A drone rental firm wants a folding six-rotor frame for its fleet. We sell the bare frame; they fit their own motors and electronics. The drones go out to film crews and surveyors several times a week, get unfolded by strangers on wet grass and sand, and come back knocked about. So it has to fold and lock by hand without tools, have no wobble you can feel, and come apart with hex keys so one broken piece can be swapped. Think 300 a year at a middle price: they'll pay for joints that last, not for show.

It's a 700 mm frame, measured between opposite motor axes, for 13-inch propellers. Motors are up to 42 mm across, on M3 patterns of 16 x 19 and 19 x 25. Each pulls up to 9.5 N, and the frame should take twice that, up or down. The aircraft weighs 3 kg ready to fly, of which 1.5 kg is battery and camera, and the frame itself must stay under 850 g. Expect 3 g landings while drifting, with 20 N sideways on each leg. Batteries go up to 100 x 65 x 50 mm, held by 20 mm straps, and the camera needs 170 mm of free height underneath. The flight controller has M3 holes on a 30.5 mm square. A GPS and receiver, 100 g together, sit on top, with a flat spot for an 18 mm round fleet-number sticker. Each motor's three 3 mm wires run inside the frame. Whatever boards and batteries rest on mustn't conduct. Folded and without motors, it has to fit a 350 mm cube.

We have our own small machine shop with mills, lathes, a router and printers, and the usual outside suppliers for moulding, sheet metal, castings, springs, plating and stock sections.

# The design

**What the numbers ask for**

Six motors on a 700 mm circle stand 350 mm from their neighbours. A 13-inch propeller is 330 mm, so 20 mm remains between tips.

The proof load is twice 9.5 N, rounded up to 19.3 N at a motor. Landing 3 kg at 3 g gives 3 × 3 × 9.81 / 2 = 44 N up on each of two legs, plus 20 N sideways. Those two cases size nearly everything.

**Which way the arms fold**

Folding sideways keeps the legs short. But six hinges on a hub that fits the cube stand about 116 mm apart, while an arm reaches 261 mm past its hinge. Each would lie across the next hinge, so the arms would need stacking at different heights.

I fold them down. The pivots sit at 116.5 mm radius and 274.5 mm above the floor, so the hanging motor plates clear the floor by 13.5 mm. Moving the pivots in to 100 mm would put them into it. This also settles the gear height: 255 mm from skid axis to hub.

The two arms above the legs meet the leg connectors at 86.7° and rest there. The other four fold to 90°.

**A hub of two thin plates**

An arm's proof moment is 19.3 N × 233.5 mm = 4.5 N m. In a single 1.5 mm plate with 30 mm lobes that is 4500 / 11.25 = 400 MPa, which fails. Two plates 30 mm apart carry it as a pull and a push of about 143 N. The hinge blocks are the spacers between them.

Plates and tubes are phenolic laminate. Carbon-epoxy is much stiffer, but it conducts, and boards and batteries lie straight on these surfaces. An aluminium arm tube would also conduct and weigh about 14 g more per arm. Flat pieces are routed from 1.5 mm sheet, so their inside corners are rounded.

**Arms that stay straight**

The arm tube is 18 mm outside with a 1 mm wall. At the sleeve's mouth, 19.3 N × 207 mm / 215 mm³ = 19 MPa. With a modulus near 8 GPa the tip moves about 3.7 mm at proof load and half that at full thrust. A 12 mm tube with the same wall would move over 13 mm.

A 2 mm dowel at each end of the tube keeps the motor upright, so a replacement needs no aligning. The three wires run through the 16 mm bore, a 10 mm slot in the sleeve and a window in the hinge block.

**A lock without play**

A pin through matching holes needs clearance. With 0.1 mm at 15 mm from the pivot, the motor moves 1.6 mm, and the holes wear.

Instead, a 4 mm brass cross pin lies on a 5° wedge on the arm's two lugs. Thrust never reaches it, because it presses the sleeve's end face against the block. A downward proof load puts 4500 / 15 = 300 N on the pin, of which 300 × tan 5° = 26 N pushes it back. Friction at 0.15 holds 45 N, so the lock stays shut without relying on the spring.

A guide screw stops the pin before it jams. One turn moves it 0.4 mm, or 0.035 mm of wedge height, and 3 mm of travel leaves 0.26 mm for wear. The spring has 16 coils of 0.5 mm wire and gives about 5 N shut and 9 N open. The user pulls two knobs inward to release the arm; on the way up the lugs push the pin aside and it snaps over them.

**The pivot**

It turns only by hand, so ball bearings would add nothing but places for sand. A nickelled C45 steel barrel, 3.96 mm, runs in 4 mm reamed holes. A wave washer and a nylon washer brake it with an estimated 0.3 N m, to be tested, so that an arm doesn't drop.

Blocks, sleeves and motor mounts are milled from 6061-T6 and anodised. At 1,800 of each a year, casting tools would still leave the bores, slots and faces to machine.

**Legs that take a drifting landing**

Upright legs below the hub would stand about 120 mm apart. With 40 N sideways at roughly 240 mm height, the tipping moment is 9.6 N m against 88 N × 60 mm = 5.3 N m, and the drone falls over. Splayed 19° to a track of 276 mm, it has 12.1 N m.

The 16 × 14.5 mm leg tube sees 33 N across it: 7.5 N m / 131 mm³ = 57 MPa below its collar. Two laminate cheeks pass this to an aluminium mount, screwed through the bottom plate into the hinge block above, so both plates share the load. Nuts on the two bolts through the cheeks would need a spanner, and 1.5 mm laminate is too thin for pockets, so both bolts end in one tapped aluminium strip, 5 mm thick, which can't turn with them.

The T-connector joins leg and skid in moulded PA6-GF30. Its round body and crossing sockets would need milling from many sides, and it must survive knocks. Its seats are drilled and reamed after moulding, and hexagonal pockets 1.5 mm deep keep its lock nuts from turning. The skid tube is 10 mm outside with a 2 mm wall, and foam sleeves cushion its ends.

**Battery, controller and top deck**

The tray hangs on four 72 mm posts. Its inner strap slots leave 75 mm for the pack's width, and the tray is 130 mm long. The controller bolts to the bottom plate, through M3 holes on a 30.5 mm square. A spoked deck on six acetal posts carries GPS and receiver, and a turned cap at its centre takes the fleet number.

**Bought parts, assembly and service**

Screws, lock nuts, washers and 2 × 4 mm dowels are standard. Each hinge is built and its lock set on the bench. The six hinges then go on the bottom plate, followed by the leg mounts, deck posts, legs, tray, top plate and deck. The arms slide in last and are clamped by two screws each. The top plate's 125 mm opening passes over the 124 mm deck, so the hub opens without disturbing the GPS. Screws into metal get threadlocker, except the guide screws, whose nylon patch keeps the setting.

**Check against the brief**

- 700 mm and 13-inch propellers: met, 20 mm between tips.
- Motors: met; both patterns fit the slots, and the gussets clear a 46 mm can.
- Folded size: met, about 304 × 309 × 305 mm. Fitted motors point outward and add their height at each side.
- Frame mass: not shown; the estimate, about 800 g, is too close to the 850 g limit. My working budget was 675 g, and the machined joints overran it. To be weighed; if it is over, sleeves and blocks must be lightened.
- Twice full thrust: the tube holds at 19 MPa, against roughly 100, and the lock by friction; hinge blocks and plates are to be proof-tested. The arms are soft for laminate's sake, so vibration and controller tuning must be tested.
- Landing: to be tested. The leg's 57 MPa stands against roughly 100 MPa for the laminate, and the leg springs out about 15 mm. If the skid's tip takes all 44 N, a 0.75 mm wall like the leg's would see 44 × 124 / 47 = 116 MPa, and the tube could break. So the skid's wall is 2 mm, for about 24 g more: with the 20 N sideways added, the tip load gives 48 × 124 / 85 = 70 MPa. The same tip load pushes 35 N along the leg, 150 mm off its axis, which adds 5.3 N m across the leg's 7.5 N m: together 9.2 N m / 131 mm³ = 70 MPa below the collar, plus 19 MPa of shear from twisting. So skid and leg are the weakest spots; both are plain tubes to replace.
- 1.5 kg on the tray: holds. Spread over 100 mm at 3 g, it puts 0.72 N m / 15.5 mm³ = 46 MPa on the 41 mm left beside the windows, against roughly 100; its sag is to be tested.
- Battery and straps: met; 100 × 65 × 50 mm goes into 130 × 75 × 72 mm, and the strap slots are 22 mm long. Free height below: met, 194 mm against 170 mm.
- Controller holes, inside wiring, non-conducting surfaces: met.
- GPS, receiver and sticker: met; the cap's flat is 20.4 mm across, and 100 g at 3 g puts only about 20 MPa on a spoke.
- Folding without tools: met. No wobble: not shown. The lock is adjustable, but the pivot's play can still move the motor 0.04 × 233.5 / 15 = 0.6 mm. The barrel needs a closer fit, to be tested over many folds.
- Wet grass and sand: not met yet. The hinges are unsealed, are to be tested, and need covers if sand jams them. The blackened steel screws, nuts, dowels and washers would rust and must become stainless.
- Swapping pieces with hex keys: met; no screw needs a spanner as well. The cap is glued to the deck and the dowels are pressed in, so spare decks come with their cap, and spare sleeves and motor mounts with their dowels.
- 300 a year: suits these processes, but 9,000 milled and 10,500 turned pieces need machine hours that are still to be worked out. Middle price: not costed; that must follow from those hours before release.

design.py (build123d, millimetres) builds the pieces and their assembly, and ends with product, the parts list, where each made piece names the folder of its shop programs. Its other words: bodies: what moves as one, the first standing still; joins: how the copies of a body hold; joints: a tree, each at 0 in the pose drawn; after: joints that move first; holds_by: the pair that keeps a setting, or hand, or load; stops: copies that meet at the end of a range; springs: their two ends; order: each copy with the way it comes from, and how far; show: about six seconds of the product at work; carries: the load of its use; yearly: how many are made in a year; spec: the ratings, loads, sizes and flows of such a product; drives: what moves each axis; tools: tool points with their payload. Part 1 of 2:

FILE: design.py
from math import acos, atan2, cos, degrees, hypot, radians, sin, tan

from build123d import *


# Frame
ARMS = 6
FIRST_ARM = 30
DIAGONAL = 700
PLATE_WIDTH = 193
SKID_TO_HUB = 255
PLATE_GAP = 30
SHEET = 1.5
ARM_D, LEG_D, SKID_D = 18, 16, 10
ARM_WALL, LEG_WALL, SKID_WALL = 1, 0.75, 2
SOCKET_PLAY = 0.05
LEAD_IN, EDGE_BREAK = 0.5, 0.3

# Threads: pitch, tap drill, clearance hole
PITCH = {2: 0.4, 2.5: 0.45, 3: 0.5}
TAP_DRILL = {2: 1.6, 2.5: 2.05, 3: 2.5}
CLEAR = {2: 2.2, 2.5: 2.7, 3: 3.2}
DRILL_POINT = 118
SCREW, SMALL_SCREW, LARGE_SCREW = 2.5, 2, 3
TAP_DEPTH, DRILL_DEPTH = 5.5, 7
WASHER_T = 0.5
DOWEL_D, DOWEL_L, DOWEL_PRESS, DOWEL_PLAY = 2, 4, 0.02, 0.05  # one at each end of an arm keeps the motor upright

# Hinge, about its pivot: x runs out along the arm, z up
PIVOT_R = 116.5
PIVOT_D, PIVOT_PLAY, PIVOT_TAP_DEPTH = 4, 0.04, 4.2
PIVOT_HEAD_D, PIVOT_HEAD_H = 6.5, 1.5
PIVOT_KEY, PIVOT_KEY_DEPTH = 2, 1.8  # hex socket in the barrel's head
FRICTION_D, FRICTION_BORE, FRICTION_GAP = 9, 4.3, 0.8  # a wave washer and a nylon washer brake the hinge with about 0.3 N m
FRICTION_SEAT_R = FRICTION_D / 2 + 0.1
EAR_R = 4
KNUCKLE_R = 3.5
STOP_X = -KNUCKLE_R
AXIS_Z = 14.5
FOLD, FOLD_AT_LEG = 90, 86.7  # the two arms over the legs come to rest on the T-connectors
CORNER_R = 3.2  # inside corners that a 6 mm cutter leaves

# Hinge block
BLOCK_L, BLOCK_W = 32, 28
BLOCK_WALL, BLOCK_BACK_WALL = 1.1, 2.5
BLOCK_BACK, BLOCK_TOP = STOP_X - BLOCK_L, PLATE_GAP - EAR_R
FORK_W = 17.2
POST_L = 5.5
BLOCK_SCREW_INSET, BLOCK_SCREW_SPAN = 3, 22.5
BLOCK_SCREWS = [(x, side * BLOCK_SCREW_SPAN / 2) for x in (STOP_X - BLOCK_SCREW_INSET, BLOCK_BACK + BLOCK_SCREW_INSET) for side in (-1, 1)]
WIRE_WINDOW_H, WIRE_WINDOW_Z, WIRE_WINDOW_DEPTH = 12, 10.5, 29
HEEL_TOP, HEEL_Z, HEEL_SPAN, HEEL_GAP = 2, -8.5, 15, 9  # two heels reach down through the bottom plate and stop the folded keel
HEEL_RELIEF_X, HEEL_RELIEF_Z, HEEL_PLAY = -4.7, -6.2, 0.2

# Lock
LOCK_X, LOCK_Z = -15, 20
LOCK_D, LOCK_SLOT_W, LOCK_END_PLAY = 4, 4.1, 0.2
LOCK_TRAVEL, LOCK_TAKE_UP = 5, 3  # the guide screw sets where the pin stops on the wedge, 0.035 of height a turn
LOCK_SLOT_DROP = 0.04  # the set pin lies between the wedge and the slots' roofs
LOCK_RAIL_Z, LOCK_RAIL_TOP = 21.5, 24  # here the fork keeps its full wall, and bears the pin beside the lugs
KNOB_D, KNOB_L, KNOB_PILOT, KNOB_GROOVE_W, KNOB_GROOVE_DEPTH = 8.5, 8, 1, 1, 0.6
SMALL_SINK_D, KNOB_SINK = 4.2, 2.2
LOCK_L = BLOCK_W + 2 * (LOCK_END_PLAY + KNOB_PILOT)
GUIDE_L, LOCK_DRILL_DEPTH = 25, 10.5
SPRING_D, SPRING_WIRE, SPRING_COILS, SPRING_FREE = 4, 0.5, 16, 23
SPRING_SEAT_D, SPRING_SEAT_DEPTH, SPRING_FLAT_DEPTH = 4.2, 0.8, 0.4  # a pocket in the back wall and a flat on the pin
FORK_BACK = BLOCK_BACK + BLOCK_BACK_WALL
SPRING_SEAT, SPRING_FLAT = FORK_BACK - SPRING_SEAT_DEPTH, LOCK_X - LOCK_D / 2 + SPRING_FLAT_DEPTH
SPRING_L = SPRING_FLAT - SPRING_SEAT

# Arm sleeve
SLEEVE_D, SLEEVE_L = 22, 30
SLEEVE_FLOOR = 2
SLEEVE_END = STOP_X + SLEEVE_L
KEEL_W, KEEL_SHOULDER_Z, KEEL_BLEND_R = 17, 4.5, 7
KEEL_FLAT_X, KEEL_END_Z = -HEEL_Z, 3
KNUCKLE_W = FORK_W - 2 * FRICTION_GAP
SLIT_W, SLIT_TOP = 10, 20  # also the way for the motor's leads
LUG_TIP_X, LUG_BOTTOM_Z, LUG_RAMP_R, LUG_TIP_R = -18.5, 6, 9, 0.5
LUG_WEDGE = 5  # self-locking: the arm's weight cannot push the lock pin back
LUG_HOLE, LUG_HOLE_D = (-10.5, 13), 5
KEEL_SCREWS, KEEL_SINK = [(10, 3.2), (17, 3.2)], 1
ROOT_DOWEL_Z = AXIS_Z + ARM_D / 2 - ARM_WALL

# Motor mount, about the motor's axis at the height of the tube's
MOTOR_PLATE_W, MOTOR_PLATE_T, MOTOR_NOSE, MOTOR_CORNER_X = 45, 1.6, 27.5, 17
NECK_W, NECK_X, NECK_BLEND_R = 32, -22, 5.5
COLLAR_X, COLLAR_L, CLAMP_GAP = -33, 12, 1
COLLAR_MID = COLLAR_X - COLLAR_L / 2
MOTOR_FACE_Z = CLAMP_GAP / 2 + MOTOR_PLATE_T
ARCH_TOP, ARCH_SHOULDER, GUSSET_W, GUSSET_TOE = 12, 6, 3, -20  # the toes clear a 46 mm motor
LEAD_WINDOW_L, LEAD_WINDOW_W, LEAD_WINDOW_R = 8, 19, 6
MOTOR_BORE = 10
MOTOR_SLOTS, MOTOR_SLOT_FROM, MOTOR_SLOT_TO = 8, 8, 13.5  # M3 motor patterns 16 x 19 and 19 x 25
RIM_HOLE_D, RIM_HOLE_GRID = 3, (29, 38)
COLLAR_SCREW_SPAN, COLLAR_SINK_D, COLLAR_SEAT_Z = 25, 5, 3
CLAMP_R, CLAMP_EAR_H = 11, 5
ARM_ROOT_R = PIVOT_R + STOP_X + SLEEVE_FLOOR
ARM_L = DIAGONAL / 2 + COLLAR_X - ARM_ROOT_R
ARM_NOTCH_L, ARM_HOLE_AT = DOWEL_L - SLEEVE_FLOOR, ARM_L - COLLAR_L / 2

# Centre plates and deck
LOBE_R, LOBE_W, LOBE_CORNER_R, WAIST_FLAT = PIVOT_R + STOP_X, 30, 2, 36
WINDOW_D = 125
ROUTED_R = 1.5
LOBE_CUTOUT = [(79, 0), (92, -4), (103, -11), (103, 11), (92, 4)]
LEG_EAR = [(-61, 68), (61, 68), (41, 108), (-41, 108)]
LEG_EAR_WINDOW = [(19, 78), (46, 78), (35, 100), (19, 100)]
BAY_OUTER_WINDOW = [(65, -26), (87, -24), (87, 24), (65, 26)]
BAY_NOTCH_R = 85  # each lobe is open from here, and takes its block's heels
BAY_STRIP_WINDOWS, BAY_STRIP_WINDOW_SIZE = [(0, side * y) for y in (35, 69) for side in (-1, 1)], (14, 22)
BAY_INNER_WINDOW = [(21, 3), (59, 3), (59, 28), (21, 9)]
BAY_CENTRE_D, BAY_SIDE_WINDOW = 30, [(16, 23), (28, 21), (52, 38), (52, 56), (47, 71), (16, 71)]
BOARD_PATTERN = 30.5  # flight controller's M3 square
SPOKE_W, SPOKE_R, SPOKE_BLEND_R = 18, 62, 7
SPOKE_SLOT_W, SPOKE_SLOT_FROM, SPOKE_SLOT_TO = 4, 19, 43
DECK_POST_R, DECK_POST_D, DECK_POST_L = 52, 5, 32
DECK_TAP_DEPTH, DECK_DRILL_DEPTH = 7.5, 9  # for 8 mm screws in plastic
CAP_D, CAP_T = 21, 0.8
CAP_HOLE_D, CAP_PLAY = 8, 0.1

# Battery tray
TRAY_L, TRAY_W, TRAY_CORNER_R = 130, 106, 2
TRAY_NOTCH_L, TRAY_NOTCH_DEPTH = 24, 6
TRAY_POST_GRID, TRAY_POST_D, TRAY_POST_L = (116, 90), 5, 72
STRAP_SLOT_L, STRAP_SLOT_W = 22, 3  # 20 mm battery straps
STRAP_SLOTS = [(x, side * y) for x, y in ((-32, 46), (-32, 39), (0, 41), (32, 39), (32, 46)) for side in (-1, 1)]
TRAY_WINDOWS = [[(5, 8), (43, 8), (5, 33)], [(19, 32), (51, 11), (51, 32)]]
TRAY_VENT_L, TRAY_VENT_W, TRAY_VENTS = 14, 6, [(-34, 0), (0, 0), (34, 0)]
TRAY_HOLE_D, TRAY_HOLE_GRID = 4, (110, 0)
TRAY_TIE_GRID = (112, 56)

# Legs; a station is measured up the leg from the skid's axis
TRACK, SPLAY = 276, 19
SKID_L, LEG_L, LEG_FOOT = 300, 246, 7
FOAM_D, FOAM_L, FOAM_GRIP, FOAM_OVERHANG = 28, 74, 0.4, 2
FOAM_GROOVES, FOAM_GROOVE_W, FOAM_GROOVE_DEPTH = 3, 3, 1.5
FITTING_WALL, DRAFT = 2, 1.5
BORE_DRAFT = 0.5
LEG_SEAT_D = LEG_D + SOCKET_PLAY
SKID_SEAT_D = SKID_D - 0.1  # springs the slit open, so that the screws squeeze the skid before they reach the leg
TEE_L, TEE_H, TEE_SLIT = 52, 31, 1.5
TEE_EAR_STATION, TEE_EAR_SPAN, TEE_EAR_D, TEE_EAR_T = 26.5, 27, 8.5, 9
TEE_POCKET_W, TEE_POCKET_DEPTH = 5.1, 1.5  # keep the lock nuts from turning
HOLDER_STATION, HOLDER_L, HOLDER_D, HOLDER_PAD_W, LEG_BOLT_PITCH = 238, 24, 18.5, 6, 16
HOLDER_EAR_L, HOLDER_EAR_W, HOLDER_EAR_REACH = 12, 7, 20
HOLDER_SLIT, HOLDER_SCREW_AT = 1, 14.5
LEG_STRIP_T = 5
CHEEK_GAP = 19
CHEEK_IN, CHEEK_OUT, CHEEK_H, CHEEK_ARC_R, CHEEK_RELIEF = 44, 82, 59, 32, 8
CHEEK_SLOT_R, CHEEK_SLOT_W, CHEEK_SLOT_FROM, CHEEK_SLOT_SWEEP = 27, 3, 185, 60
CHEEK_WINDOW, CHEEK_WINDOW_SIZE = (74, -28), (9, 28)
CHEEK_HOLE, CHEEK_HOLE_D = (76, -51), 4
CHEEK_SCREWS = [(50, -7), (71, -7)]

# Leg mount: y runs out from the hub's centre, z up to its underside
MOUNT_IN, MOUNT_H, MOUNT_RAIL = 46.5, 10, 4
MOUNT_TIP_H, MOUNT_TIP_TO = 5.5, 70
MOUNT_FOOT_H, MOUNT_RAMP_FROM, MOUNT_RAMP_TO = 4, 87, 106
MOUNT_BRIDGE_Y, MOUNT_BRIDGE_W, MOUNT_EAR, MOUNT_SINK_D = 78.5, 3, 3, 5
MOUNT_SCREWS = [(y, PIVOT_R + x) for x, y in BLOCK_SCREWS]

# Heights above the floor
SKID_Z = FOAM_D / 2
HUB_Z = SKID_Z + SKID_TO_HUB
BAY_Z = HUB_Z + SHEET
PIVOT_Z = BAY_Z + EAR_R
TOP_Z = BAY_Z + PLATE_GAP
DECK_Z = BAY_Z + DECK_POST_L
TRAY_Z = HUB_Z - TRAY_POST_L - SHEET

ARM_ANGLES = [FIRST_ARM + k * 360 / ARMS for k in range(ARMS)]
LEG_BOLT_STATIONS = [HOLDER_STATION + side * LEG_BOLT_PITCH / 2 for side in (-1, 1)]
ON_BASE = (Align.CENTER, Align.CENTER, Align.MIN)


def on_leg(station):
    """Where a station of the leg lies: out from the centre, and up from the hub's underside."""
    return TRACK / 2 - station * sin(radians(SPLAY)), station * cos(radians(SPLAY)) - SKID_TO_HUB


def wedge_z(x):
    """Height of the lugs' wedge face, on which the lock pin lies."""
    return LOCK_Z - LOCK_D / 2 / cos(radians(LUG_WEDGE)) + (x - LOCK_X) * tan(radians(LUG_WEDGE))


def corners_at(sketch, *points):
    return [min(sketch.vertices(), key=lambda v: hypot(v.X - x, v.Y - y)) for x, y in points]


def routed_window(points, radius=ROUTED_R):
    with BuildSketch() as window:
        with BuildLine():
            Polyline(*points, close=True)
        make_face()
        fillet(window.vertices(), radius)
    return window.sketch


def both_sides(sketch):
    return sketch + mirror(sketch, Plane.YZ)


def four_ways(sketch):
    return both_sides(sketch + mirror(sketch, Plane.XZ))


def tapped_hole(size, tap_depth=TAP_DEPTH, drill_depth=DRILL_DEPTH):
    """A blind tapped hole with its countersink and drill point, down from z = 0."""
    major, core = size / 2, TAP_DRILL[size] / 2
    point = core / tan(radians(DRILL_POINT / 2))
    with BuildPart() as hole:
        with BuildSketch(Plane.XZ):
            Polygon((0, 0), (0, -drill_depth - point), (core, -drill_depth), (core, -tap_depth), (major, -tap_depth), (major, -EDGE_BREAK / 2), (major + EDGE_BREAK / 2, 0), align=None)
        revolve(axis=Axis.Z)
    return hole.part


def hub_outline():
    """Six lobes, with a hollow waist between each two."""
    half = 180 / ARMS
    corner = Vector(LOBE_R, -LOBE_W / 2).rotate(Axis.Z, half)
    with BuildSketch() as outline:
        with BuildLine() as rim:
            waist = Line((PLATE_WIDTH / 2, -WAIST_FLAT / 2), (PLATE_WIDTH / 2, WAIST_FLAT / 2))
            flank = TangentArc(waist @ 1, corner, tangent=(0, 1))
            mirror(flank, Plane.XZ)
            Line(corner, Vector(LOBE_R, LOBE_W / 2).rotate(Axis.Z, half))
            sector = rim.edges()
            for k in range(1, ARMS):
                add([edge.rotate(Axis.Z, 2 * half * k) for edge in sector])
        make_face()
        fillet([v for v in outline.vertices() if hypot(v.X, v.Y) > LOBE_R], LOBE_CORNER_R)
    return outline.sketch


def make_top_plate():
    cutout = routed_window(LOBE_CUTOUT)
    with BuildPart() as plate:
        with BuildSketch():
            add(hub_outline())
            Circle(WINDOW_D / 2, mode=Mode.SUBTRACT)
            with PolarLocations(0, ARMS, FIRST_ARM):
                add(cutout, mode=Mode.SUBTRACT)
                with Locations([(PIVOT_R + x, y) for x, y in BLOCK_SCREWS]):
                    Circle(CLEAR[SCREW] / 2, mode=Mode.SUBTRACT)
        extrude(amount=SHEET)
    return plate.part


def make_bottom_plate():
    ear, notch = routed_window(LEG_EAR, LOBE_CORNER_R), (HEEL_SPAN + HEEL_PLAY) / 2
    windows = [four_ways(routed_window(points, 2 * ROUTED_R)) for points in (LEG_EAR_WINDOW, BAY_INNER_WINDOW, BAY_SIDE_WINDOW)]
    windows.append(both_sides(routed_window(BAY_OUTER_WINDOW, 2 * ROUTED_R)))
    with BuildPart() as plate:
        with BuildSketch() as outline:
            add(hub_outline())
            smooth = outline.vertices()
            add([ear, mirror(ear, Plane.XZ, mode=Mode.PRIVATE)])
            smooth += ear.vertices() + mirror(ear, Plane.XZ, mode=Mode.PRIVATE).vertices()
            fillet([v for v in outline.vertices() if min(v.distance_to(s) for s in smooth) > 0.01], ROUTED_R)
            with PolarLocations(LOBE_R, ARMS, FIRST_ARM):
                RectangleRounded(2 * (LOBE_R - BAY_NOTCH_R), 2 * notch, 2 * ROUTED_R, mode=Mode.SUBTRACT)
            mouths = [Vector(LOBE_R, side * notch).rotate(Axis.Z, angle) for angle in ARM_ANGLES for side in (-1, 1)]
            fillet(corners_at(outline, *[(mouth.X, mouth.Y) for mouth in mouths]), LOBE_CORNER_R)
            add(windows, mode=Mode.SUBTRACT)
            Circle(BAY_CENTRE_D / 2, mode=Mode.SUBTRACT)
            with Locations(BAY_STRIP_WINDOWS):
                RectangleRounded(*BAY_STRIP_WINDOW_SIZE, 2 * ROUTED_R, mode=Mode.SUBTRACT)
            with PolarLocations(0, ARMS, FIRST_ARM):
                with Locations([(PIVOT_R + x, y) for x, y in BLOCK_SCREWS] + [(DECK_POST_R, 0)]):
                    Circle(CLEAR[SCREW] / 2, mode=Mode.SUBTRACT)
            with GridLocations(*TRAY_POST_GRID, 2, 2):
                Circle(CLEAR[SCREW] / 2, mode=Mode.SUBTRACT)
            with GridLocations(BOARD_PATTERN, BOARD_PATTERN, 2, 2):
                Circle(CLEAR[LARGE_SCREW] / 2, mode=Mode.SUBTRACT)
        extrude(amount=SHEET)
    return plate.part


def make_deck():
    with BuildPart() as deck:
        with BuildSketch() as star:
            for angle in ARM_ANGLES[:ARMS // 2]:
                SlotOverall(2 * SPOKE_R, SPOKE_W, rotation=angle)
            fillet([v for v in star.vertices() if hypot(v.X, v.Y) < 2 * SPOKE_W], SPOKE_BLEND_R)
            Circle(CAP_HOLE_D / 2, mode=Mode.SUBTRACT)
            with PolarLocations((SPOKE_SLOT_FROM + SPOKE_SLOT_TO) / 2, ARMS, FIRST_ARM):
                SlotCenterToCenter(SPOKE_SLOT_TO - SPOKE_SLOT_FROM, SPOKE_SLOT_W, mode=Mode.SUBTRACT)
            with PolarLocations(DECK_POST_R, ARMS, FIRST_ARM):
                Circle(CLEAR[SCREW] / 2, mode=Mode.SUBTRACT)
        extrude(amount=SHEET)
    return deck.part


def make_centre_cap():
    with BuildPart() as cap:
        Cylinder(CAP_D / 2, CAP_T, align=ON_BASE)
        with Locations((0, 0, -SHEET)):
            Cylinder((CAP_HOLE_D - CAP_PLAY) / 2, SHEET, align=ON_BASE)
        ends = cap.edges().filter_by(GeomType.CIRCLE).sort_by(Axis.Z)
        chamfer([ends[0], ends[-1]], EDGE_BREAK)
    return cap.part


def make_battery_tray():
    windows = [four_ways(routed_window(points, 2 * ROUTED_R)) for points in TRAY_WINDOWS]
    with BuildPart() as tray:
        with BuildSketch() as outline:
            Rectangle(TRAY_L, TRAY_W)
            with GridLocations(0, TRAY_W, 1, 2):
                Rectangle(TRAY_NOTCH_L, 2 * TRAY_NOTCH_DEPTH, mode=Mode.SUBTRACT)
            fillet(outline.vertices(), TRAY_CORNER_R)
            add(windows, mode=Mode.SUBTRACT)
            with Locations(STRAP_SLOTS):
                SlotOverall(STRAP_SLOT_L, STRAP_SLOT_W, mode=Mode.SUBTRACT)
            with Locations(TRAY_VENTS):
                SlotOverall(TRAY_VENT_L, TRAY_VENT_W, mode=Mode.SUBTRACT)
            with GridLocations(*TRAY_HOLE_GRID, 2, 1):
                Circle(TRAY_HOLE_D / 2, mode=Mode.SUBTRACT)
            for grid in (TRAY_POST_GRID, TRAY_TIE_GRID):
                with GridLocations(*grid, 2, 2):
                    Circle(CLEAR[SCREW] / 2, mode=Mode.SUBTRACT)
        extrude(amount=SHEET)
    return tray.part


def post(diameter, length, hole):
    with BuildPart() as column:
        Cylinder(diameter / 2, length, align=ON_BASE)
        chamfer(column.edges().filter_by(GeomType.CIRCLE), EDGE_BREAK)
        with Locations(Pos(0, 0, length), Rot(180, 0, 0)):
            add(hole, mode=Mode.SUBTRACT)
    return column.part


def make_deck_post():
    return post(DECK_POST_D, DECK_POST_L, tapped_hole(SCREW, DECK_TAP_DEPTH, DECK_DRILL_DEPTH))


def make_tray_post():
    return post(TRAY_POST_D, TRAY_POST_L, tapped_hole(SCREW))


def block_pocket(back_x=FORK_BACK):
    """The fork's inside from above, open at the front."""
    mouth, flare, half = EAR_R - LEAD_IN, 3 * CORNER_R, FORK_W / 2
    back, front = [(back_x, half), (back_x, -half)], [(mouth + flare, -half - flare), (mouth + flare, half + flare)]
    with BuildSketch() as pocket:
        Polygon(*back, (mouth, -half), *front, (mouth, half), align=None)
        fillet(corners_at(pocket, *back, *front), CORNER_R)
    return pocket.sketch


def block_relief():
    """Thins the fork's walls between the four posts."""
    with BuildSketch() as relief:
        with Locations(((STOP_X + BLOCK_BACK) / 2, 0)):
            RectangleRounded(BLOCK_L - 2 * POST_L, BLOCK_W - 2 * BLOCK_WALL, CORNER_R)
    return relief.sketch


def heel_relief():
    """Room for the friction washers in front of the heels, seen from the front."""
    with BuildSketch() as relief:
        with Locations((0, HEEL_RELIEF_Z)):
            RectangleRounded(FORK_W, HEEL_TOP + CORNER_R - HEEL_RELIEF_Z, CORNER_R, align=(Align.CENTER, Align.MIN))
    return relief.sketch


def lock_slot():
    with BuildSketch() as slot:
        with Locations((LOCK_X + (LOCK_TAKE_UP - LOCK_TRAVEL) / 2, LOCK_Z - LOCK_SLOT_DROP)):
            SlotOverall(LOCK_TRAVEL + LOCK_TAKE_UP + LOCK_D, LOCK_SLOT_W)
    return slot.sketch


def make_hinge_block():
    hole = tapped_hole(SCREW)
    with BuildPart() as block:
        with BuildSketch(Plane.XZ):
            with Locations((BLOCK_BACK, -EAR_R)):
                Rectangle(BLOCK_L, PLATE_GAP, align=Align.MIN)
                Rectangle(-BLOCK_BACK, 2 * EAR_R, align=Align.MIN)
            Circle(EAR_R)
            Circle(PIVOT_D / 2, mode=Mode.SUBTRACT)
            add(lock_slot(), mode=Mode.SUBTRACT)
        extrude(amount=BLOCK_W / 2, both=True)
        chamfer([e for e in block.edges().filter_by(GeomType.CIRCLE) if abs(e.radius - PIVOT_D / 2) < 0.01], EDGE_BREAK)
        with BuildSketch(Plane.XY.offset(-EAR_R)):
            add(block_pocket())
        extrude(amount=PLATE_GAP, mode=Mode.SUBTRACT)
        with BuildSketch(Plane.XY.offset(-EAR_R)):
            add(block_relief())
        extrude(amount=EAR_R + LOCK_RAIL_Z, mode=Mode.SUBTRACT)
        with BuildSketch(Plane.XY.offset(BLOCK_TOP)):
            add(block_relief())
        extrude(amount=LOCK_RAIL_TOP - BLOCK_TOP, mode=Mode.SUBTRACT)
        with BuildSketch(Plane.YZ.offset(STOP_X)):
            with Locations((0, HEEL_TOP)):
                Rectangle(FORK_W, HEEL_TOP + EAR_R, align=(Align.CENTER, Align.MAX))
                Rectangle(HEEL_SPAN, HEEL_TOP - HEEL_Z, align=(Align.CENTER, Align.MAX))
                Rectangle(HEEL_GAP, HEEL_TOP - HEEL_Z, align=(Align.CENTER, Align.MAX), mode=Mode.SUBTRACT)
        extrude(amount=-POST_L)
        with BuildSketch(Plane.YZ.offset(STOP_X)):
            add(heel_relief())
        extrude(amount=HEEL_RELIEF_X - STOP_X, mode=Mode.SUBTRACT)
        with BuildSketch(Plane.YZ.offset(BLOCK_BACK)):
            with Locations((0, WIRE_WINDOW_Z)):
                RectangleRounded(BLOCK_W - 2 * BLOCK_WALL, WIRE_WINDOW_H, CORNER_R)
        extrude(amount=WIRE_WINDOW_DEPTH, mode=Mode.SUBTRACT)
        with Locations((BLOCK_BACK, 0, -EAR_R)):
            Box(POST_L, FORK_W, EAR_R + WIRE_WINDOW_Z, align=(Align.MIN, Align.CENTER, Align.MIN), mode=Mode.SUBTRACT)
        with BuildSketch(Plane.YZ.offset(BLOCK_BACK)):
            with Locations((0, LOCK_Z)):
                Circle(CLEAR[SMALL_SCREW] / 2)  # for the guide screw
        extrude(amount=BLOCK_BACK_WALL, mode=Mode.SUBTRACT)
        with BuildSketch(Plane.YZ.offset(SPRING_SEAT)):
            with Locations((0, LOCK_Z)):
                Circle(SPRING_SEAT_D / 2)
        extrude(amount=SPRING_SEAT_DEPTH, mode=Mode.SUBTRACT)
        with Locations(Pos(0, 0, BLOCK_TOP), Pos(0, 0, -EAR_R) * Rot(180, 0, 0)), Locations(BLOCK_SCREWS):
            add(hole, mode=Mode.SUBTRACT)
    return block.part


def sleeve_side():
    """The sleeve from the side: barrel, keel, knuckle, and the lug with its ramp and wedge."""
    top = AXIS_Z + SLEEVE_D / 2
    knuckle, ramp, tip = (STOP_X, -KNUCKLE_R), (LUG_TIP_X, LUG_BOTTOM_Z), (LUG_TIP_X, wedge_z(LUG_TIP_X))
    roots = (STOP_X, wedge_z(STOP_X)), (STOP_X, LUG_BOTTOM_Z)
    with BuildSketch() as side:
        Polygon(knuckle, (KEEL_FLAT_X, -KNUCKLE_R), (SLEEVE_END, KEEL_END_Z), (SLEEVE_END, top), (STOP_X, top), roots[0], tip, ramp, roots[1], align=None)
        for points, radius in (([knuckle], KNUCKLE_R), ([ramp], LUG_RAMP_R), ([tip], LUG_TIP_R), (roots, CORNER_R)):
            fillet(corners_at(side, *points), radius)
    return side.sketch


def sleeve_section():
    """The sleeve from its end: a barrel whose flanks run down into the keel."""
    radius, shoulder = SLEEVE_D / 2, Vector(KEEL_W / 2, KEEL_SHOULDER_Z - AXIS_Z)
    angle = atan2(shoulder.Y, shoulder.X) + acos(radius / shoulder.length)
    flank = (radius * cos(angle), AXIS_Z + radius * sin(angle))
    with BuildSketch() as section:
        with BuildLine():
            keel = Polyline((0, -KNUCKLE_R), (KEEL_W / 2, -KNUCKLE_R), (KEEL_W / 2, KEEL_SHOULDER_Z), flank)
            mirror(keel, Plane.YZ)
            ThreePointArc(flank, (0, AXIS_Z + radius), (-flank[0], flank[1]))
        make_face()
        fillet(corners_at(section, (KEEL_W / 2, KEEL_SHOULDER_Z), (-KEEL_W / 2, KEEL_SHOULDER_Z)), KEEL_BLEND_R)
    return section.sketch


def make_arm_sleeve():
    length, bore = SLEEVE_END - LUG_TIP_X, (ARM_D + SOCKET_PLAY) / 2
    with BuildPart() as sleeve:
        with BuildSketch(Plane.XZ):
            add(sleeve_side())
            Circle(PIVOT_D / 2, mode=Mode.SUBTRACT)
            with Locations(LUG_HOLE):
                Circle(LUG_HOLE_D / 2, mode=Mode.SUBTRACT)
        extrude(amount=SLEEVE_D, both=True)
        with BuildSketch(Plane.YZ.offset(LUG_TIP_X)):
            add(sleeve_section())
        extrude(amount=length, mode=Mode.INTERSECT)
        with Locations([(STOP_X, side * KEEL_W, AXIS_Z) for side in (-1, 1)]):
            Box(length, KEEL_W, SLEEVE_D, align=(Align.MAX, Align.CENTER, Align.CENTER), mode=Mode.SUBTRACT)
        with BuildSketch(Plane.XZ.offset(KNUCKLE_W / 2), Plane.XZ.offset(-KNUCKLE_W / 2 - KEEL_W)):
            Circle(FRICTION_SEAT_R)
        extrude(amount=KEEL_W, mode=Mode.SUBTRACT)
        chamfer([e for e in sleeve.edges().filter_by(GeomType.CIRCLE) if abs(e.radius - PIVOT_D / 2) < 0.01 and abs(e.arc_center.Z) < 0.01], EDGE_BREAK)
        with Locations(Plane.YZ.offset(SLEEVE_END)), Locations((0, AXIS_Z)):
            CounterSinkHole(bore, bore + LEAD_IN, SLEEVE_L - SLEEVE_FLOOR, 90)
        with Locations((LUG_TIP_X, 0, SLIT_TOP)):
            Box(length, SLIT_W, SLIT_TOP + KNUCKLE_R, align=(Align.MIN, Align.CENTER, Align.MAX), mode=Mode.SUBTRACT)
        with Locations(Plane.XZ.offset(SLEEVE_D / 2)), Locations(KEEL_SCREWS):
            CounterBoreHole(CLEAR[SMALL_SCREW] / 2, SMALL_SINK_D / 2, (SLEEVE_D - KEEL_W) / 2 + KEEL_SINK, SLEEVE_D / 2)
            Hole(SMALL_SCREW / 2, SLEEVE_D)
        with BuildSketch(Plane.YZ.offset(STOP_X)):
            with Locations((0, ROOT_DOWEL_Z)):
                Circle((DOWEL_D - DOWEL_PRESS) / 2)
        extrude(amount=SLEEVE_FLOOR, mode=Mode.SUBTRACT)
    return sleeve.part


def make_pivot_barrel():
    """A hollow barrel nut, held by a hex key while its screw is tightened on its end; head and washer keep the ears from spreading."""
    hole = tapped_hole(SCREW, PIVOT_TAP_DEPTH, 2 * BLOCK_W)
    with BuildPart() as barrel:
        Cylinder((PIVOT_D - PIVOT_PLAY) / 2, BLOCK_W, align=ON_BASE)
        with Locations((0, 0, -PIVOT_HEAD_H)):
            Cylinder(PIVOT_HEAD_D / 2, PIVOT_HEAD_H, align=ON_BASE)
        ends = barrel.edges().filter_by(GeomType.CIRCLE).sort_by(Axis.Z)
        chamfer([ends[0], ends[-1]], EDGE_BREAK)
        with Locations((0, 0, BLOCK_W)):
            add(hole, mode=Mode.SUBTRACT)
        with BuildSketch(Plane.XY.offset(-PIVOT_HEAD_H)):
            RegularPolygon(PIVOT_KEY / 2, 6, major_radius=False)
        extrude(amount=PIVOT_KEY_DEPTH, mode=Mode.SUBTRACT)
    return barrel.part


def make_lock_pin():
    hole = tapped_hole(SMALL_SCREW, drill_depth=LOCK_DRILL_DEPTH)
    with BuildPart() as pin:
        Cylinder(LOCK_D / 2, LOCK_L)
        chamfer(pin.edges().filter_by(GeomType.CIRCLE), EDGE_BREAK)
        with Locations(Pos(0, 0, LOCK_L / 2), Pos(0, 0, -LOCK_L / 2) * Rot(180, 0, 0)):
            add(hole, mode=Mode.SUBTRACT)
        with Locations((SPRING_FLAT - LOCK_X, 0, 0)):
            Box(LOCK_D, LOCK_D, SPRING_SEAT_D, align=(Align.MAX, Align.CENTER, Align.CENTER), mode=Mode.SUBTRACT)  # the spring's end turns the flat toward the guide screw
        Cylinder(SMALL_SCREW / 2, 2 * LOCK_D, rotation=(0, 90, 0), mode=Mode.SUBTRACT)  # tapped for the guide screw
    return pin.part


def make_lock_knob():
    with BuildPart() as knob:
        Cylinder(KNOB_D / 2, KNOB_L, align=ON_BASE)
        chamfer(knob.edges().filter_by(GeomType.CIRCLE), EDGE_BREAK)
        with BuildSketch(Plane.XZ):
            with Locations((KNOB_D / 2, KNOB_L / 2)):
                Rectangle(2 * KNOB_GROOVE_DEPTH, KNOB_GROOVE_W)
        revolve(axis=Axis.Z, mode=Mode.SUBTRACT)
        with Locations((0, 0, KNOB_L)):
            CounterBoreHole(CLEAR[SMALL_SCREW] / 2, SMALL_SINK_D / 2, KNOB_SINK)
        Cylinder(LOCK_SLOT_W / 2, KNOB_PILOT, align=ON_BASE, mode=Mode.SUBTRACT)
    return knob.part


def tube(diameter, length, wall):
    with BuildPart() as stock:
        with BuildSketch():
            Circle(diameter / 2)
            Circle(diameter / 2 - wall, mode=Mode.SUBTRACT)
        extrude(amount=length)
    return stock.part


def make_lock_spring():  # a compression coil, drawn as its envelope at the fitted length
    return tube(SPRING_D, SPRING_L, SPRING_WIRE)


def make_arm_tube():
    """A notch at the root and a hole at the tip, in line, take the two dowels."""
    width = DOWEL_D + DOWEL_PLAY
    with BuildPart() as arm:
        add(tube(ARM_D, ARM_L, ARM_WALL))
        with BuildSketch(Plane.YZ):
            SlotCenterToCenter(2 * ARM_NOTCH_L, width, rotation=90)
            with Locations((0, ARM_HOLE_AT)):
                Circle(width / 2)
        extrude(amount=-ARM_D, mode=Mode.SUBTRACT)
    return arm.part


def make_skid_tube():
    return tube(SKID_D, SKID_L, SKID_WALL)


def make_leg_tube():
    with BuildPart() as leg:
        add(tube(LEG_D, LEG_L, LEG_WALL))
        with Locations([(0, 0, station - LEG_FOOT) for station in LEG_BOLT_STATIONS]):
            Cylinder(CLEAR[SCREW] / 2, 2 * LEG_D, rotation=(0, 90, 0), mode=Mode.SUBTRACT)
    return leg.part


def motor_outline():
    back, side, neck = COLLAR_X - COLLAR_L, MOTOR_PLATE_W / 2, NECK_W / 2
    with BuildSketch() as outline:
        with BuildLine():
            half = Polyline((back, 0), (back, neck), (NECK_X, neck), (-MOTOR_CORNER_X, side), (MOTOR_CORNER_X, side))
            mirror(half, Plane.XZ)
            ThreePointArc((MOTOR_CORNER_X, side), (MOTOR_NOSE, 0), (MOTOR_CORNER_X, -side))
        make_face()
        fillet(corners_at(outline, (NECK_X, neck), (NECK_X, -neck)), NECK_BLEND_R)
        fillet(corners_at(outline, *[(x * MOTOR_CORNER_X, y * side) for x in (-1, 1) for y in (-1, 1)]), CORNER_R)
    return outline.sketch


def arch_section():
    neck = NECK_W / 2
    with BuildSketch() as arch:
        with BuildLine():
            Polyline((neck, ARCH_SHOULDER), (neck, CLAMP_GAP / 2), (-neck, CLAMP_GAP / 2), (-neck, ARCH_SHOULDER))
            ThreePointArc((neck, ARCH_SHOULDER), (0, ARCH_TOP), (-neck, ARCH_SHOULDER))
        make_face()
    return arch.sketch


def lead_window():
    with BuildSketch() as window:
        with Locations((COLLAR_X + LEAD_WINDOW_L / 2, 0)):
            Rectangle(LEAD_WINDOW_L, LEAD_WINDOW_W)
        for x, radius in ((COLLAR_X, CORNER_R / 2), (COLLAR_X + LEAD_WINDOW_L, LEAD_WINDOW_R)):
            fillet(corners_at(window, (x, LEAD_WINDOW_W / 2), (x, -LEAD_WINDOW_W / 2)), radius)
    return window.sketch


def make_motor_mount():
    with BuildPart() as mount:
        with BuildSketch(Plane.XY.offset(CLAMP_GAP / 2)):
            add(motor_outline())
            add(lead_window(), mode=Mode.SUBTRACT)
            Circle(MOTOR_BORE / 2, mode=Mode.SUBTRACT)
            with PolarLocations((MOTOR_SLOT_FROM + MOTOR_SLOT_TO) / 2, MOTOR_SLOTS):
                SlotCenterToCenter(MOTOR_SLOT_TO - MOTOR_SLOT_FROM, CLEAR[LARGE_SCREW], mode=Mode.SUBTRACT)
            with GridLocations(*RIM_HOLE_GRID, 2, 2):
                Circle(RIM_HOLE_D / 2, mode=Mode.SUBTRACT)
        extrude(amount=MOTOR_PLATE_T)
        with BuildSketch(Plane.YZ.offset(COLLAR_X)):
            add(arch_section())
        extrude(amount=-COLLAR_L)
        with BuildSketch(Plane.XZ.offset(NECK_W / 2 - GUSSET_W), Plane.XZ.offset(-NECK_W / 2)):
            Polygon((COLLAR_X, MOTOR_FACE_Z), (GUSSET_TOE, MOTOR_FACE_Z), (COLLAR_X, ARCH_SHOULDER), align=None)
        extrude(amount=GUSSET_W)
        with BuildSketch(Plane.YZ.offset(COLLAR_X)):
            Circle((ARM_D + SOCKET_PLAY) / 2)
        extrude(amount=-COLLAR_L, mode=Mode.SUBTRACT)
        with Locations((COLLAR_MID, 0, ARCH_TOP)):
            Hole((DOWEL_D - DOWEL_PRESS) / 2, ARCH_TOP)
            with GridLocations(0, COLLAR_SCREW_SPAN, 1, 2):
                CounterBoreHole(CLEAR[SCREW] / 2, COLLAR_SINK_D / 2, ARCH_TOP - COLLAR_SEAT_Z)
    return mount.part


def clamp_section():
    with BuildSketch() as section:
        Circle(CLAMP_R)
        with Locations((0, -CLAMP_GAP / 2)):
            Rectangle(NECK_W, NECK_W, align=(Align.CENTER, Align.MIN), mode=Mode.SUBTRACT)
            Rectangle(NECK_W, CLAMP_EAR_H, align=(Align.CENTER, Align.MAX))
        fillet(corners_at(section, *[(side * ARM_D / 2, -CLAMP_EAR_H) for side in (-1, 1)]), CORNER_R)
        Circle((ARM_D + SOCKET_PLAY) / 2, mode=Mode.SUBTRACT)
    return section.sketch


def make_motor_clamp():
    with BuildPart() as clamp:
        with BuildSketch(Plane.YZ):
            add(clamp_section())
        extrude(amount=COLLAR_L / 2, both=True)
        with GridLocations(0, COLLAR_SCREW_SPAN, 1, 2):
            Hole(SCREW / 2)
    return clamp.part


def mount_outline():
    """Two rails for the cheeks and a bridge, with an ear at each of the hinge block's four screws."""
    outer, inner, x = CHEEK_GAP / 2, CHEEK_GAP / 2 - MOUNT_RAIL, BLOCK_SCREW_SPAN / 2
    rear, front = sorted({y for _, y in MOUNT_SCREWS})
    edge, beside_heel, bend = x + MOUNT_EAR, HEEL_SPAN / 2 + LEAD_IN, MOUNT_RAMP_TO - MOUNT_RAIL
    bridge = [(inner, MOUNT_BRIDGE_Y + side * MOUNT_BRIDGE_W / 2) for side in (-1, 1)]
    roots = [(outer, rear - MOUNT_RAIL), (outer, rear + MOUNT_RAIL), (outer, bend), (beside_heel, front - MOUNT_EAR)]
    tips = [(edge, rear - MOUNT_RAIL / 2), (edge, rear + MOUNT_RAIL / 2), (edge, front - MOUNT_EAR), (edge, front + MOUNT_EAR), (beside_heel, front + MOUNT_EAR)]
    with BuildSketch() as half:
        Polygon((0, bridge[0][1]), bridge[0], (inner, MOUNT_IN), (outer, MOUNT_IN), roots[0], *tips[:2], *roots[1:3], *tips[2:], roots[3], (inner, bend),
                bridge[1], (0, bridge[1][1]), align=None)
        fillet(corners_at(half, *bridge, *roots), CORNER_R)
        fillet(corners_at(half, *tips), LOBE_CORNER_R)
    return both_sides(half.sketch)


def make_leg_mount():  # carries the leg's moment out to the hinge block above it, which ties both plates
    with BuildPart() as mount:
        with BuildSketch():
            add(mount_outline())
        extrude(amount=-MOUNT_H)
        with BuildSketch(Plane.YZ):
            Polygon((MOUNT_IN, 0), (MOUNT_IN, MOUNT_TIP_H - MOUNT_H), (MOUNT_TIP_TO, 0), align=None)
            Polygon((MOUNT_RAMP_FROM, -MOUNT_H), (PIVOT_R, -MOUNT_H), (PIVOT_R, -MOUNT_FOOT_H), (MOUNT_RAMP_TO, -MOUNT_FOOT_H), align=None)
            with Locations(CHEEK_SCREWS):
                Circle(SCREW / 2)
        extrude(amount=BLOCK_W, both=True, mode=Mode.SUBTRACT)
        with BuildSketch(Plane.XY.offset(-MOUNT_FOOT_H)):
            with Locations((0, MOUNT_IN)), GridLocations(2 * CHEEK_GAP, 0, 2, 1):
                Rectangle(CHEEK_GAP, PIVOT_R - MOUNT_IN, align=(Align.CENTER, Align.MIN))
            with Locations(MOUNT_SCREWS):
                Circle(MOUNT_SINK_D / 2)
        extrude(amount=-MOUNT_H, mode=Mode.SUBTRACT)
        with Locations(MOUNT_SCREWS):
            Hole(CLEAR[SCREW] / 2)
    return mount.part


def make_leg_cheek():
    """In the flat, x runs out from the hub's centre and y up to its underside."""
    centre = (CHEEK_IN + CHEEK_ARC_R, CHEEK_ARC_R - CHEEK_H)
    with BuildPart() as cheek:
        with BuildSketch() as outline:
            Polygon((CHEEK_IN, 0), (CHEEK_IN, -CHEEK_H), (CHEEK_OUT, -CHEEK_H), (CHEEK_OUT, -CHEEK_RELIEF), (CHEEK_OUT - CHEEK_RELIEF, 0), align=None)
            fillet(corners_at(outline, (CHEEK_IN, -CHEEK_H)), CHEEK_ARC_R)
            fillet(corners_at(outline, (CHEEK_OUT, -CHEEK_H), (CHEEK_OUT, -CHEEK_RELIEF)), LOBE_CORNER_R)
            with BuildLine(mode=Mode.PRIVATE):
                arc = CenterArc(centre, CHEEK_SLOT_R, CHEEK_SLOT_FROM, CHEEK_SLOT_SWEEP)
            SlotArc(arc, CHEEK_SLOT_W, mode=Mode.SUBTRACT)
            with Locations(CHEEK_WINDOW):
                RectangleRounded(*CHEEK_WINDOW_SIZE, CORNER_R, mode=Mode.SUBTRACT)
            with Locations(CHEEK_HOLE):
                Circle(CHEEK_HOLE_D / 2, mode=Mode.SUBTRACT)
            with Locations([on_leg(station) for station in LEG_BOLT_STATIONS] + CHEEK_SCREWS):
                Circle(CLEAR[SCREW] / 2, mode=Mode.SUBTRACT)
        extrude(amount=SHEET)
    return cheek.part


def socket(diameter, depth, draft=0, overrun=0, pointed=False):
    """A socket for a tube, up from its floor, with a lead-in; as a mould's core it runs on past the mouth."""
    floor = diameter / 2
    throat = floor + (depth - LEAD_IN) * tan(radians(draft))
    point = floor / tan(radians(DRILL_POINT / 2)) if pointed else 0
    with BuildPart() as core:
        with BuildSketch(Plane.XZ):
            Polygon((0, -point), (floor, 0), (throat, depth - LEAD_IN), (throat + LEAD_IN, depth), (0, depth), align=None)
        revolve(axis=Axis.Z)
        if overrun:
            extrude(core.faces().sort_by(Axis.Z)[-1], overrun)
    return core.part


def holder_ring():
    """A ring whose flanks run out to a flat pad for each cheek."""
    radius, corner = HOLDER_D / 2, Vector(CHEEK_GAP / 2, HOLDER_PAD_W / 2)
    angle = atan2(corner.Y, corner.X) + acos(radius / corner.length)
    flank = (radius * cos(angle), radius * sin(angle))
    with BuildSketch() as ring:
        with BuildLine() as rim:
            pad = Polyline((flank[0], -flank[1]), (corner.X, -corner.Y), corner, flank)
            mirror(pad, Plane.YZ)
            crown = ThreePointArc(flank, (0, radius), (-flank[0], flank[1]))
            mirror(crown, Plane.XZ)
        make_face(rim.edges())
    return ring.sketch


def holder_section():
    with BuildSketch() as section:
        add(holder_ring())
        Rectangle(HOLDER_EAR_W, HOLDER_EAR_REACH, align=(Align.CENTER, Align.MIN))
        fillet(corners_at(section, *[(side * HOLDER_EAR_W / 2, HOLDER_D / 2) for side in (-1, 1)]), CORNER_R)
    return section.sketch


def make_leg_holder():
    """A slit collar between the cheeks: the screw in its ears clamps the leg, and two bolts pass through all."""
    bore = LEG_SEAT_D / 2
    with BuildPart() as holder:
        with BuildSketch():
            add(holder_ring())
        extrude(amount=HOLDER_L / 2, both=True)
        with BuildSketch():
            add(holder_section())
        extrude(amount=HOLDER_EAR_L / 2, both=True)
        with Locations((0, 0, -HOLDER_L / 2)), Locations(Rot(180, 0, 0)):
            CounterSinkHole(bore, bore + EDGE_BREAK, HOLDER_L, 90)
        Box(HOLDER_SLIT, HOLDER_EAR_REACH, HOLDER_L, align=(Align.CENTER, Align.MIN, Align.CENTER), mode=Mode.SUBTRACT)
        with Locations(Plane.YZ.offset(CHEEK_GAP / 2)):
            with GridLocations(0, LEG_BOLT_PITCH, 1, 2):
                Hole(CLEAR[SCREW] / 2, CHEEK_GAP)
            with Locations((HOLDER_SCREW_AT, 0)):
                CounterBoreHole(SMALL_SCREW / 2, CLEAR[SMALL_SCREW] / 2, CHEEK_GAP / 2, CHEEK_GAP)
    return holder.part


def make_leg_strip():
    """Tapped for both leg bolts, so that it cannot turn with either."""
    with BuildPart() as strip:
        with BuildSketch():
            RectangleRounded(HOLDER_L, HOLDER_PAD_W, LOBE_CORNER_R)
            with GridLocations(LEG_BOLT_PITCH, 0, 2, 1):
                Circle(SCREW / 2, mode=Mode.SUBTRACT)
        extrude(amount=LEG_STRIP_T)
    return strip.part


def tee_body():
    """Stem, cross tube and clamping ears, before the bores and the slit."""
    stem, cross = LEG_D / 2 + FITTING_WALL, SKID_D / 2 + FITTING_WALL
    with BuildPart() as body:
        with BuildSketch(Plane.XZ):
            Polygon((0, 0), (SKID_D / 2, FITTING_WALL), (stem, LEG_FOOT - FITTING_WALL), (stem, TEE_H), (0, TEE_H), align=None)
        revolve(axis=Axis.Z)
        Cylinder(cross, TEE_L, rotation=(0, 90, 0))
        with BuildSketch(Plane.XZ):
            with Locations((0, TEE_EAR_STATION)):
                SlotCenterToCenter(TEE_EAR_SPAN, TEE_EAR_D)
        extrude(amount=TEE_EAR_T / 2, both=True, taper=DRAFT)
        with Locations(Plane.XZ), Locations((0, TEE_EAR_STATION)), GridLocations(TEE_EAR_SPAN, 0, 2, 1):
            Hole(CLEAR[SCREW] / 2)
        with BuildSketch(Plane.XZ.offset(TEE_EAR_T / 2)):
            with Locations((0, TEE_EAR_STATION)), GridLocations(TEE_EAR_SPAN, 0, 2, 1):
                RegularPolygon(TEE_POCKET_W / 2, 6, major_radius=False)
        extrude(amount=-TEE_POCKET_DEPTH, mode=Mode.SUBTRACT)
    return body.part


def tee_slit(height):
    foot, mouth = TEE_SLIT / 2, TEE_SLIT / 2 + height * tan(radians(BORE_DRAFT))
    with BuildPart() as slit:
        with BuildSketch(Plane.YZ):
            Polygon((-foot, 0), (foot, 0), (mouth, height), (-mouth, height), align=None)
        extrude(amount=TEE_L / 2, both=True)
    return slit.part


def make_t_connector():
    leg, skid, slit = socket(LEG_SEAT_D, TEE_H - LEG_FOOT, pointed=True), socket(SKID_SEAT_D, TEE_L / 2), tee_slit(TEE_H)
    with BuildPart() as tee:
        add(tee_body())
        with Locations((0, 0, LEG_FOOT)):
            add(leg, mode=Mode.SUBTRACT)
        with Locations(Rot(0, 90, 0), Rot(0, -90, 0)):
            add(skid, mode=Mode.SUBTRACT)
        add(slit, mode=Mode.SUBTRACT)
    return tee.part


def make_foam_sleeve():
    with BuildPart() as foam:
        add(tube(FOAM_D, FOAM_L, (FOAM_D - SKID_D + FOAM_GRIP) / 2))
        chamfer(foam.edges().filter_by(GeomType.CIRCLE).group_by(SortBy.RADIUS)[-1], 2 * LEAD_IN)
        with BuildSketch(Plane.XZ):
            with Locations((FOAM_D / 2, FOAM_L / 2)), GridLocations(0, FOAM_L / (FOAM_GROOVES + 1), 1, FOAM_GROOVES):
                Rectangle(2 * FOAM_GROOVE_DEPTH, FOAM_GROOVE_W)
        revolve(axis=Axis.Z, mode=Mode.SUBTRACT)
    return foam.part


# Standard parts
def cap_screw(size, length):
    head_d, key = {2: (3.8, 1.5), 2.5: (4.5, 2)}[size]
    with BuildPart() as screw:
        Cylinder(head_d / 2, size, align=ON_BASE)
        with Locations((0, 0, -length)):
            Cylinder(size / 2, length, align=ON_BASE)
        ends = screw.edges().filter_by(GeomType.CIRCLE).sort_by(Axis.Z)
        chamfer([ends[0], ends[-1]], size / 10)
        with BuildSketch(Plane.XY.offset(size)):
            RegularPolygon(key / 2, 6, major_radius=False)
        extrude(amount=-0.55 * size, mode=Mode.SUBTRACT)
    return screw.part


def make_top_screw():
    return cap_screw(SCREW, 6)


def make_collar_screw():
    return cap_screw(SCREW, 8)


def make_mount_screw():
    return cap_screw(SCREW, 10)


def make_tee_screw():
    return cap_screw(SCREW, 12)


def make_leg_bolt():
    return cap_screw(SCREW, 30)


def make_knob_screw():
    return cap_screw(SMALL_SCREW, 8)


def make_keel_screw():
    return cap_screw(SMALL_SCREW, 16)


def make_guide_screw():  # its head stops the lock pin before it can jam on the wedge; a nylon patch keeps the setting
    return cap_screw(SMALL_SCREW, GUIDE_L)


def button_head(length):
    head_d, head_h, rim, crown_d, key = 4.7, 1.4, 0.2, 1.9, 1.5
    with BuildPart() as screw:
        with BuildSketch(Plane.XZ):
            with BuildLine():
                Polyline((crown_d / 2, head_h), (0, head_h), (0, -length), (SCREW / 2 - EDGE_BREAK, -length), (SCREW / 2, EDGE_BREAK - length), (SCREW / 2, 0), (head_d / 2, 0), (head_d / 2, rim))
                RadiusArc((head_d / 2, rim), (crown_d / 2, head_h), -head_d / 2)
            make_face()
        revolve(axis=Axis.Z)
        with BuildSketch(Plane.XY.offset(head_h)):
            RegularPolygon(key / 2, 6, major_radius=False)
        extrude(amount=-1, mode=Mode.SUBTRACT)
    return screw.part


def make_button_screw():
    return button_head(6)


def make_deck_screw():
    return button_head(8)


def make_pivot_screw():
    return button_head(4)


def make_lock_nut():
    flats, body_h, height = 5, 2, 2.75
    with BuildPart() as nut:
        with BuildSketch():
            RegularPolygon(flats / 2, 6, major_radius=False)
        extrude(amount=body_h)
        with Locations((0, 0, body_h)):
            Cone(4.7 / 2, 4 / 2, height - body_h, align=ON_BASE)
        Hole(SCREW / 2)
    return nut.part


def make_washer():
    return tube(6, WASHER_T, (6 - CLEAR[SCREW]) / 2)


def make_thrust_washer():
    return tube(FRICTION_D, FRICTION_GAP, (FRICTION_D - FRICTION_BORE) / 2)


def make_wave_washer():  # squeezed to FRICTION_GAP, it presses with about 300 N; drawn flat
    return tube(FRICTION_D, WASHER_T, (FRICTION_D - FRICTION_BORE) / 2)


def make_dowel():
    with BuildPart() as dowel:
        Cylinder(DOWEL_D / 2, DOWEL_L, align=ON_BASE)
        chamfer(dowel.edges().filter_by(GeomType.CIRCLE), DOWEL_D / 10)
    return dowel.part

# Places
TO_X, TO_MINUS_X, TO_Y, TO_MINUS_Y, DOWN = Rot(0, 90, 0), Rot(0, -90, 0), Rot(-90, 0, 0), Rot(90, 0, 0), Rot(180, 0, 0)
HINGES = [Rot(0, 0, angle) * Pos(PIVOT_R, 0, PIVOT_Z) for angle in ARM_ANGLES]
MOTORS = [hinge * Pos(DIAGONAL / 2 - PIVOT_R, 0, AXIS_Z) for hinge in HINGES]
LOCKS = [hinge * Pos(LOCK_X, 0, LOCK_Z) for hinge in HINGES]
KNOBS = [lock * turn * Pos(0, 0, LOCK_L / 2 - KNOB_PILOT) for lock in LOCKS for turn in (TO_Y, TO_MINUS_Y)]
PIVOTS = [hinge * TO_Y * Pos(0, 0, -BLOCK_W / 2) for hinge in HINGES]
DECK_POSTS = [Rot(0, 0, angle) * Pos(DECK_POST_R, 0, 0) for angle in ARM_ANGLES]
TRAY_POSTS = GridLocations(*TRAY_POST_GRID, 2, 2).local_locations
SIDES = [Rot(0, 0, 0), Rot(0, 0, 180)]
MOUNTS = [side * Pos(0, 0, HUB_Z) for side in SIDES]
LEGS = [side * Pos(0, TRACK / 2, SKID_Z) * Rot(SPLAY, 0, 0) for side in SIDES]
LEG_BOLTS = [leg * Pos(0, 0, station) for leg in LEGS for station in LEG_BOLT_STATIONS]
TEE_EARS = [leg * Pos(x * TEE_EAR_SPAN / 2, 0, TEE_EAR_STATION) for leg in LEGS for x in (-1, 1)]
CHEEK_FACE = CHEEK_GAP / 2 + SHEET
OVER_LEG = [angle % 180 == 90 for angle in ARM_ANGLES]
FREE_HINGES = [hinge for hinge, over_leg in zip(HINGES, OVER_LEG) if not over_leg]

if __name__ == "__main__":
    block, sleeve, barrel = make_hinge_block(), make_arm_sleeve(), make_pivot_barrel()
    pin, knob, spring, guide_screw = make_lock_pin(), make_lock_knob(), make_lock_spring(), make_guide_screw()
    arm, motor_mount, motor_clamp = make_arm_tube(), make_motor_mount(), make_motor_clamp()
    deck_post, tray_post = make_deck_post(), make_tray_post()
    leg_mount, cheek, holder, leg_strip = make_leg_mount(), make_leg_cheek(), make_leg_holder(), make_leg_strip()
    leg_tube, tee, skid, foam = make_leg_tube(), make_t_connector(), make_skid_tube(), make_foam_sleeve()
    screw, button, collar_screw, mount_screw = make_top_screw(), make_button_screw(), make_collar_screw(), make_mount_screw()
    knob_screw, keel_screw, tee_screw, leg_bolt = make_knob_screw(), make_keel_screw(), make_tee_screw(), make_leg_bolt()
    deck_screw, pivot_screw, nut, dowel = make_deck_screw(), make_pivot_screw(), make_lock_nut(), make_dowel()
    washer, thrust_washer, wave_washer = make_washer(), make_thrust_washer(), make_wave_washer()
    assembly = Compound(children=[
        Pos(0, 0, HUB_Z) * make_bottom_plate(),  # Bottom plate-1
        Pos(0, 0, TOP_Z) * make_top_plate(),  # Top plate-1
        Pos(0, 0, DECK_Z) * make_deck(),  # Deck-1
        Pos(0, 0, DECK_Z + SHEET) * make_centre_cap(),  # Centre cap-1
        Pos(0, 0, TRAY_Z) * make_battery_tray(),  # Battery tray-1
        *[place * Pos(0, 0, BAY_Z) * deck_post for place in DECK_POSTS],  # Deck post
        *[place * Pos(0, 0, TRAY_Z + SHEET) * tray_post for place in TRAY_POSTS],  # Tray post
        *[hinge * block for hinge in HINGES],  # Hinge block
        *[hinge * sleeve for hinge in HINGES],  # Arm sleeve
        *[place * barrel for place in PIVOTS],  # Pivot barrel
        *[place * Pos(0, 0, BLOCK_W) * washer for place in PIVOTS],  # Pivot washer
        *[place * Pos(0, 0, BLOCK_W + WASHER_T) * pivot_screw for place in PIVOTS],  # Pivot screw
        *[hinge * TO_Y * Pos(0, 0, KNUCKLE_W / 2) * thrust_washer for hinge in HINGES],  # Thrust washer
        *[hinge * TO_MINUS_Y * Pos(0, 0, KNUCKLE_W / 2) * wave_washer for hinge in HINGES],  # Wave washer
        *[lock * TO_Y * pin for lock in LOCKS],  # Lock pin
        *[hinge * Pos(BLOCK_BACK, 0, LOCK_Z) * TO_MINUS_X * guide_screw for hinge in HINGES],  # Guide screw
        *[hinge * Pos(SPRING_SEAT, 0, LOCK_Z) * TO_X * spring for hinge in HINGES],  # Lock spring
        *[place * knob for place in KNOBS],  # Lock knob
        *[place * Pos(0, 0, KNOB_L - KNOB_SINK) * knob_screw for place in KNOBS],  # Knob screw
        *[hinge * Pos(x, KEEL_SINK - KEEL_W / 2, z) * TO_MINUS_Y * keel_screw for hinge in HINGES for x, z in KEEL_SCREWS],  # Keel screw
        *[hinge * Pos(ARM_ROOT_R - PIVOT_R, 0, AXIS_Z) * TO_X * arm for hinge in HINGES],  # Arm tube
        *[motor * motor_mount for motor in MOTORS],  # Motor mount
        *[motor * Pos(COLLAR_MID, 0, 0) * motor_clamp for motor in MOTORS],  # Motor clamp
        *[motor * Pos(COLLAR_MID, y * COLLAR_SCREW_SPAN / 2, COLLAR_SEAT_Z) * collar_screw for motor in MOTORS for y in (-1, 1)],  # Collar screw
        *[motor * Pos(COLLAR_MID, 0, ARCH_TOP - DOWEL_L) * dowel for motor in MOTORS],  # Motor dowel
        *[hinge * Pos(STOP_X, 0, ROOT_DOWEL_Z) * TO_X * dowel for hinge in HINGES],  # Root dowel
        *[place * leg_mount for place in MOUNTS],  # Leg mount
        *[side * Pos(x, 0, HUB_Z) * Plane.YZ.location * cheek for side in SIDES for x in (-CHEEK_FACE, CHEEK_GAP / 2)],  # Leg cheek
        *[leg * Pos(0, 0, HOLDER_STATION) * holder for leg in LEGS],  # Leg holder
        *[leg * Pos(0, 0, LEG_FOOT) * leg_tube for leg in LEGS],  # Leg tube
        *[leg * Pos(HOLDER_EAR_W / 2, HOLDER_SCREW_AT, HOLDER_STATION) * TO_X * knob_screw for leg in LEGS],  # Holder screw
        *[leg * tee for leg in LEGS],  # T-connector
        *[leg * TO_X * Pos(0, 0, -SKID_L / 2) * skid for leg in LEGS],  # Skid tube
        *[leg * turn * Pos(0, 0, SKID_L / 2 + FOAM_OVERHANG - FOAM_L) * foam for leg in LEGS for turn in (TO_MINUS_X, TO_X)],  # Foam sleeve
        *[ear * TO_Y * Pos(0, 0, TEE_EAR_T / 2) * washer for ear in TEE_EARS],  # Tee washer
        *[ear * TO_Y * Pos(0, 0, TEE_EAR_T / 2 + WASHER_T) * tee_screw for ear in TEE_EARS],  # Tee screw
        *[ear * TO_MINUS_Y * Pos(0, 0, TEE_EAR_T / 2 - TEE_POCKET_DEPTH) * nut for ear in TEE_EARS],  # Tee nut
        *[place * TO_MINUS_X * Pos(0, 0, CHEEK_FACE) * washer for place in LEG_BOLTS],  # Leg washer
        *[place * TO_MINUS_X * Pos(0, 0, CHEEK_FACE + WASHER_T) * leg_bolt for place in LEG_BOLTS],  # Leg bolt
        *[leg * Pos(0, 0, HOLDER_STATION) * TO_X * Pos(0, 0, CHEEK_FACE) * leg_strip for leg in LEGS],  # Leg strip
        *[place * Pos(0, y, z) * turn * Pos(0, 0, CHEEK_FACE) * button for place in MOUNTS for turn in (TO_MINUS_X, TO_X) for y, z in CHEEK_SCREWS],  # Cheek screw
        *[place * Pos(x, y, -MOUNT_FOOT_H) * DOWN * mount_screw for place in MOUNTS for x, y in MOUNT_SCREWS],  # Mount screw
        *[hinge * Pos(x, y, BLOCK_TOP + SHEET) * screw for hinge in HINGES for x, y in BLOCK_SCREWS],  # Top screw
        *[hinge * Pos(x, y, -EAR_R - SHEET) * DOWN * button for hinge in FREE_HINGES for x, y in BLOCK_SCREWS],  # Bottom screw
        *[place * end * deck_screw for end in (Pos(0, 0, HUB_Z) * DOWN, Pos(0, 0, DECK_Z + SHEET)) for place in DECK_POSTS],  # Deck screw
        *[place * end * button for end in (Pos(0, 0, BAY_Z), Pos(0, 0, TRAY_Z) * DOWN) for place in TRAY_POSTS],  # Tray screw
    ])


def copies(name, k, each=1):
    """The copies of a piece that belong to arm, leg or end number k, counted from 0."""
    return [f"{name}-{k * each + i + 1}" for i in range(each)]


def at(place, x=0, y=0, z=0):
    return [round(v, 3) for v in (place * Pos(x, y, z)).position]


def way(place, x=0, y=0, z=0):
    return [round(v, 6) for v in (place * Pos(x, y, z)).position - place.position]


def put(names, direction, travel):
    return {"put": names, "from": direction, "travel": travel}


def made(folder, material, finish, **more):
    return {"folder": folder, "material": material, "finish": finish, **more}


def sleeve_steps(k):
    """The two washers are stuck in their seats with grease."""
    hinge = HINGES[k]
    return [{"put": copies("Arm sleeve", k)}, put(copies("Root dowel", k), way(hinge, x=-1), 20),
            put(copies("Thrust washer", k), way(hinge, y=1), 10), put(copies("Wave washer", k), way(hinge, y=-1), 10)]


def hinge_steps(k):
    hinge = HINGES[k]
    left, right, out, back = way(hinge, y=1), way(hinge, y=-1), way(hinge, x=1), way(hinge, x=-1)
    knobs, screws = copies("Lock knob", k, 2), copies("Knob screw", k, 2)
    return [{"put": copies("Hinge block", k)}, put(copies("Lock pin", k), left, 40),
            put(knobs[:1], left, 10), put(screws[:1], left, 15), put(knobs[1:], right, 10), put(screws[1:], right, 15),
            put(copies("Lock spring", k), UP, 20), put(copies("Guide screw", k), back, 30),
            put([f"@sleeve {k + 1}"], out, 30), put(copies("Pivot barrel", k), right, 40),
            put(copies("Pivot washer", k), left, 10), put(copies("Pivot screw", k), left, 15)]
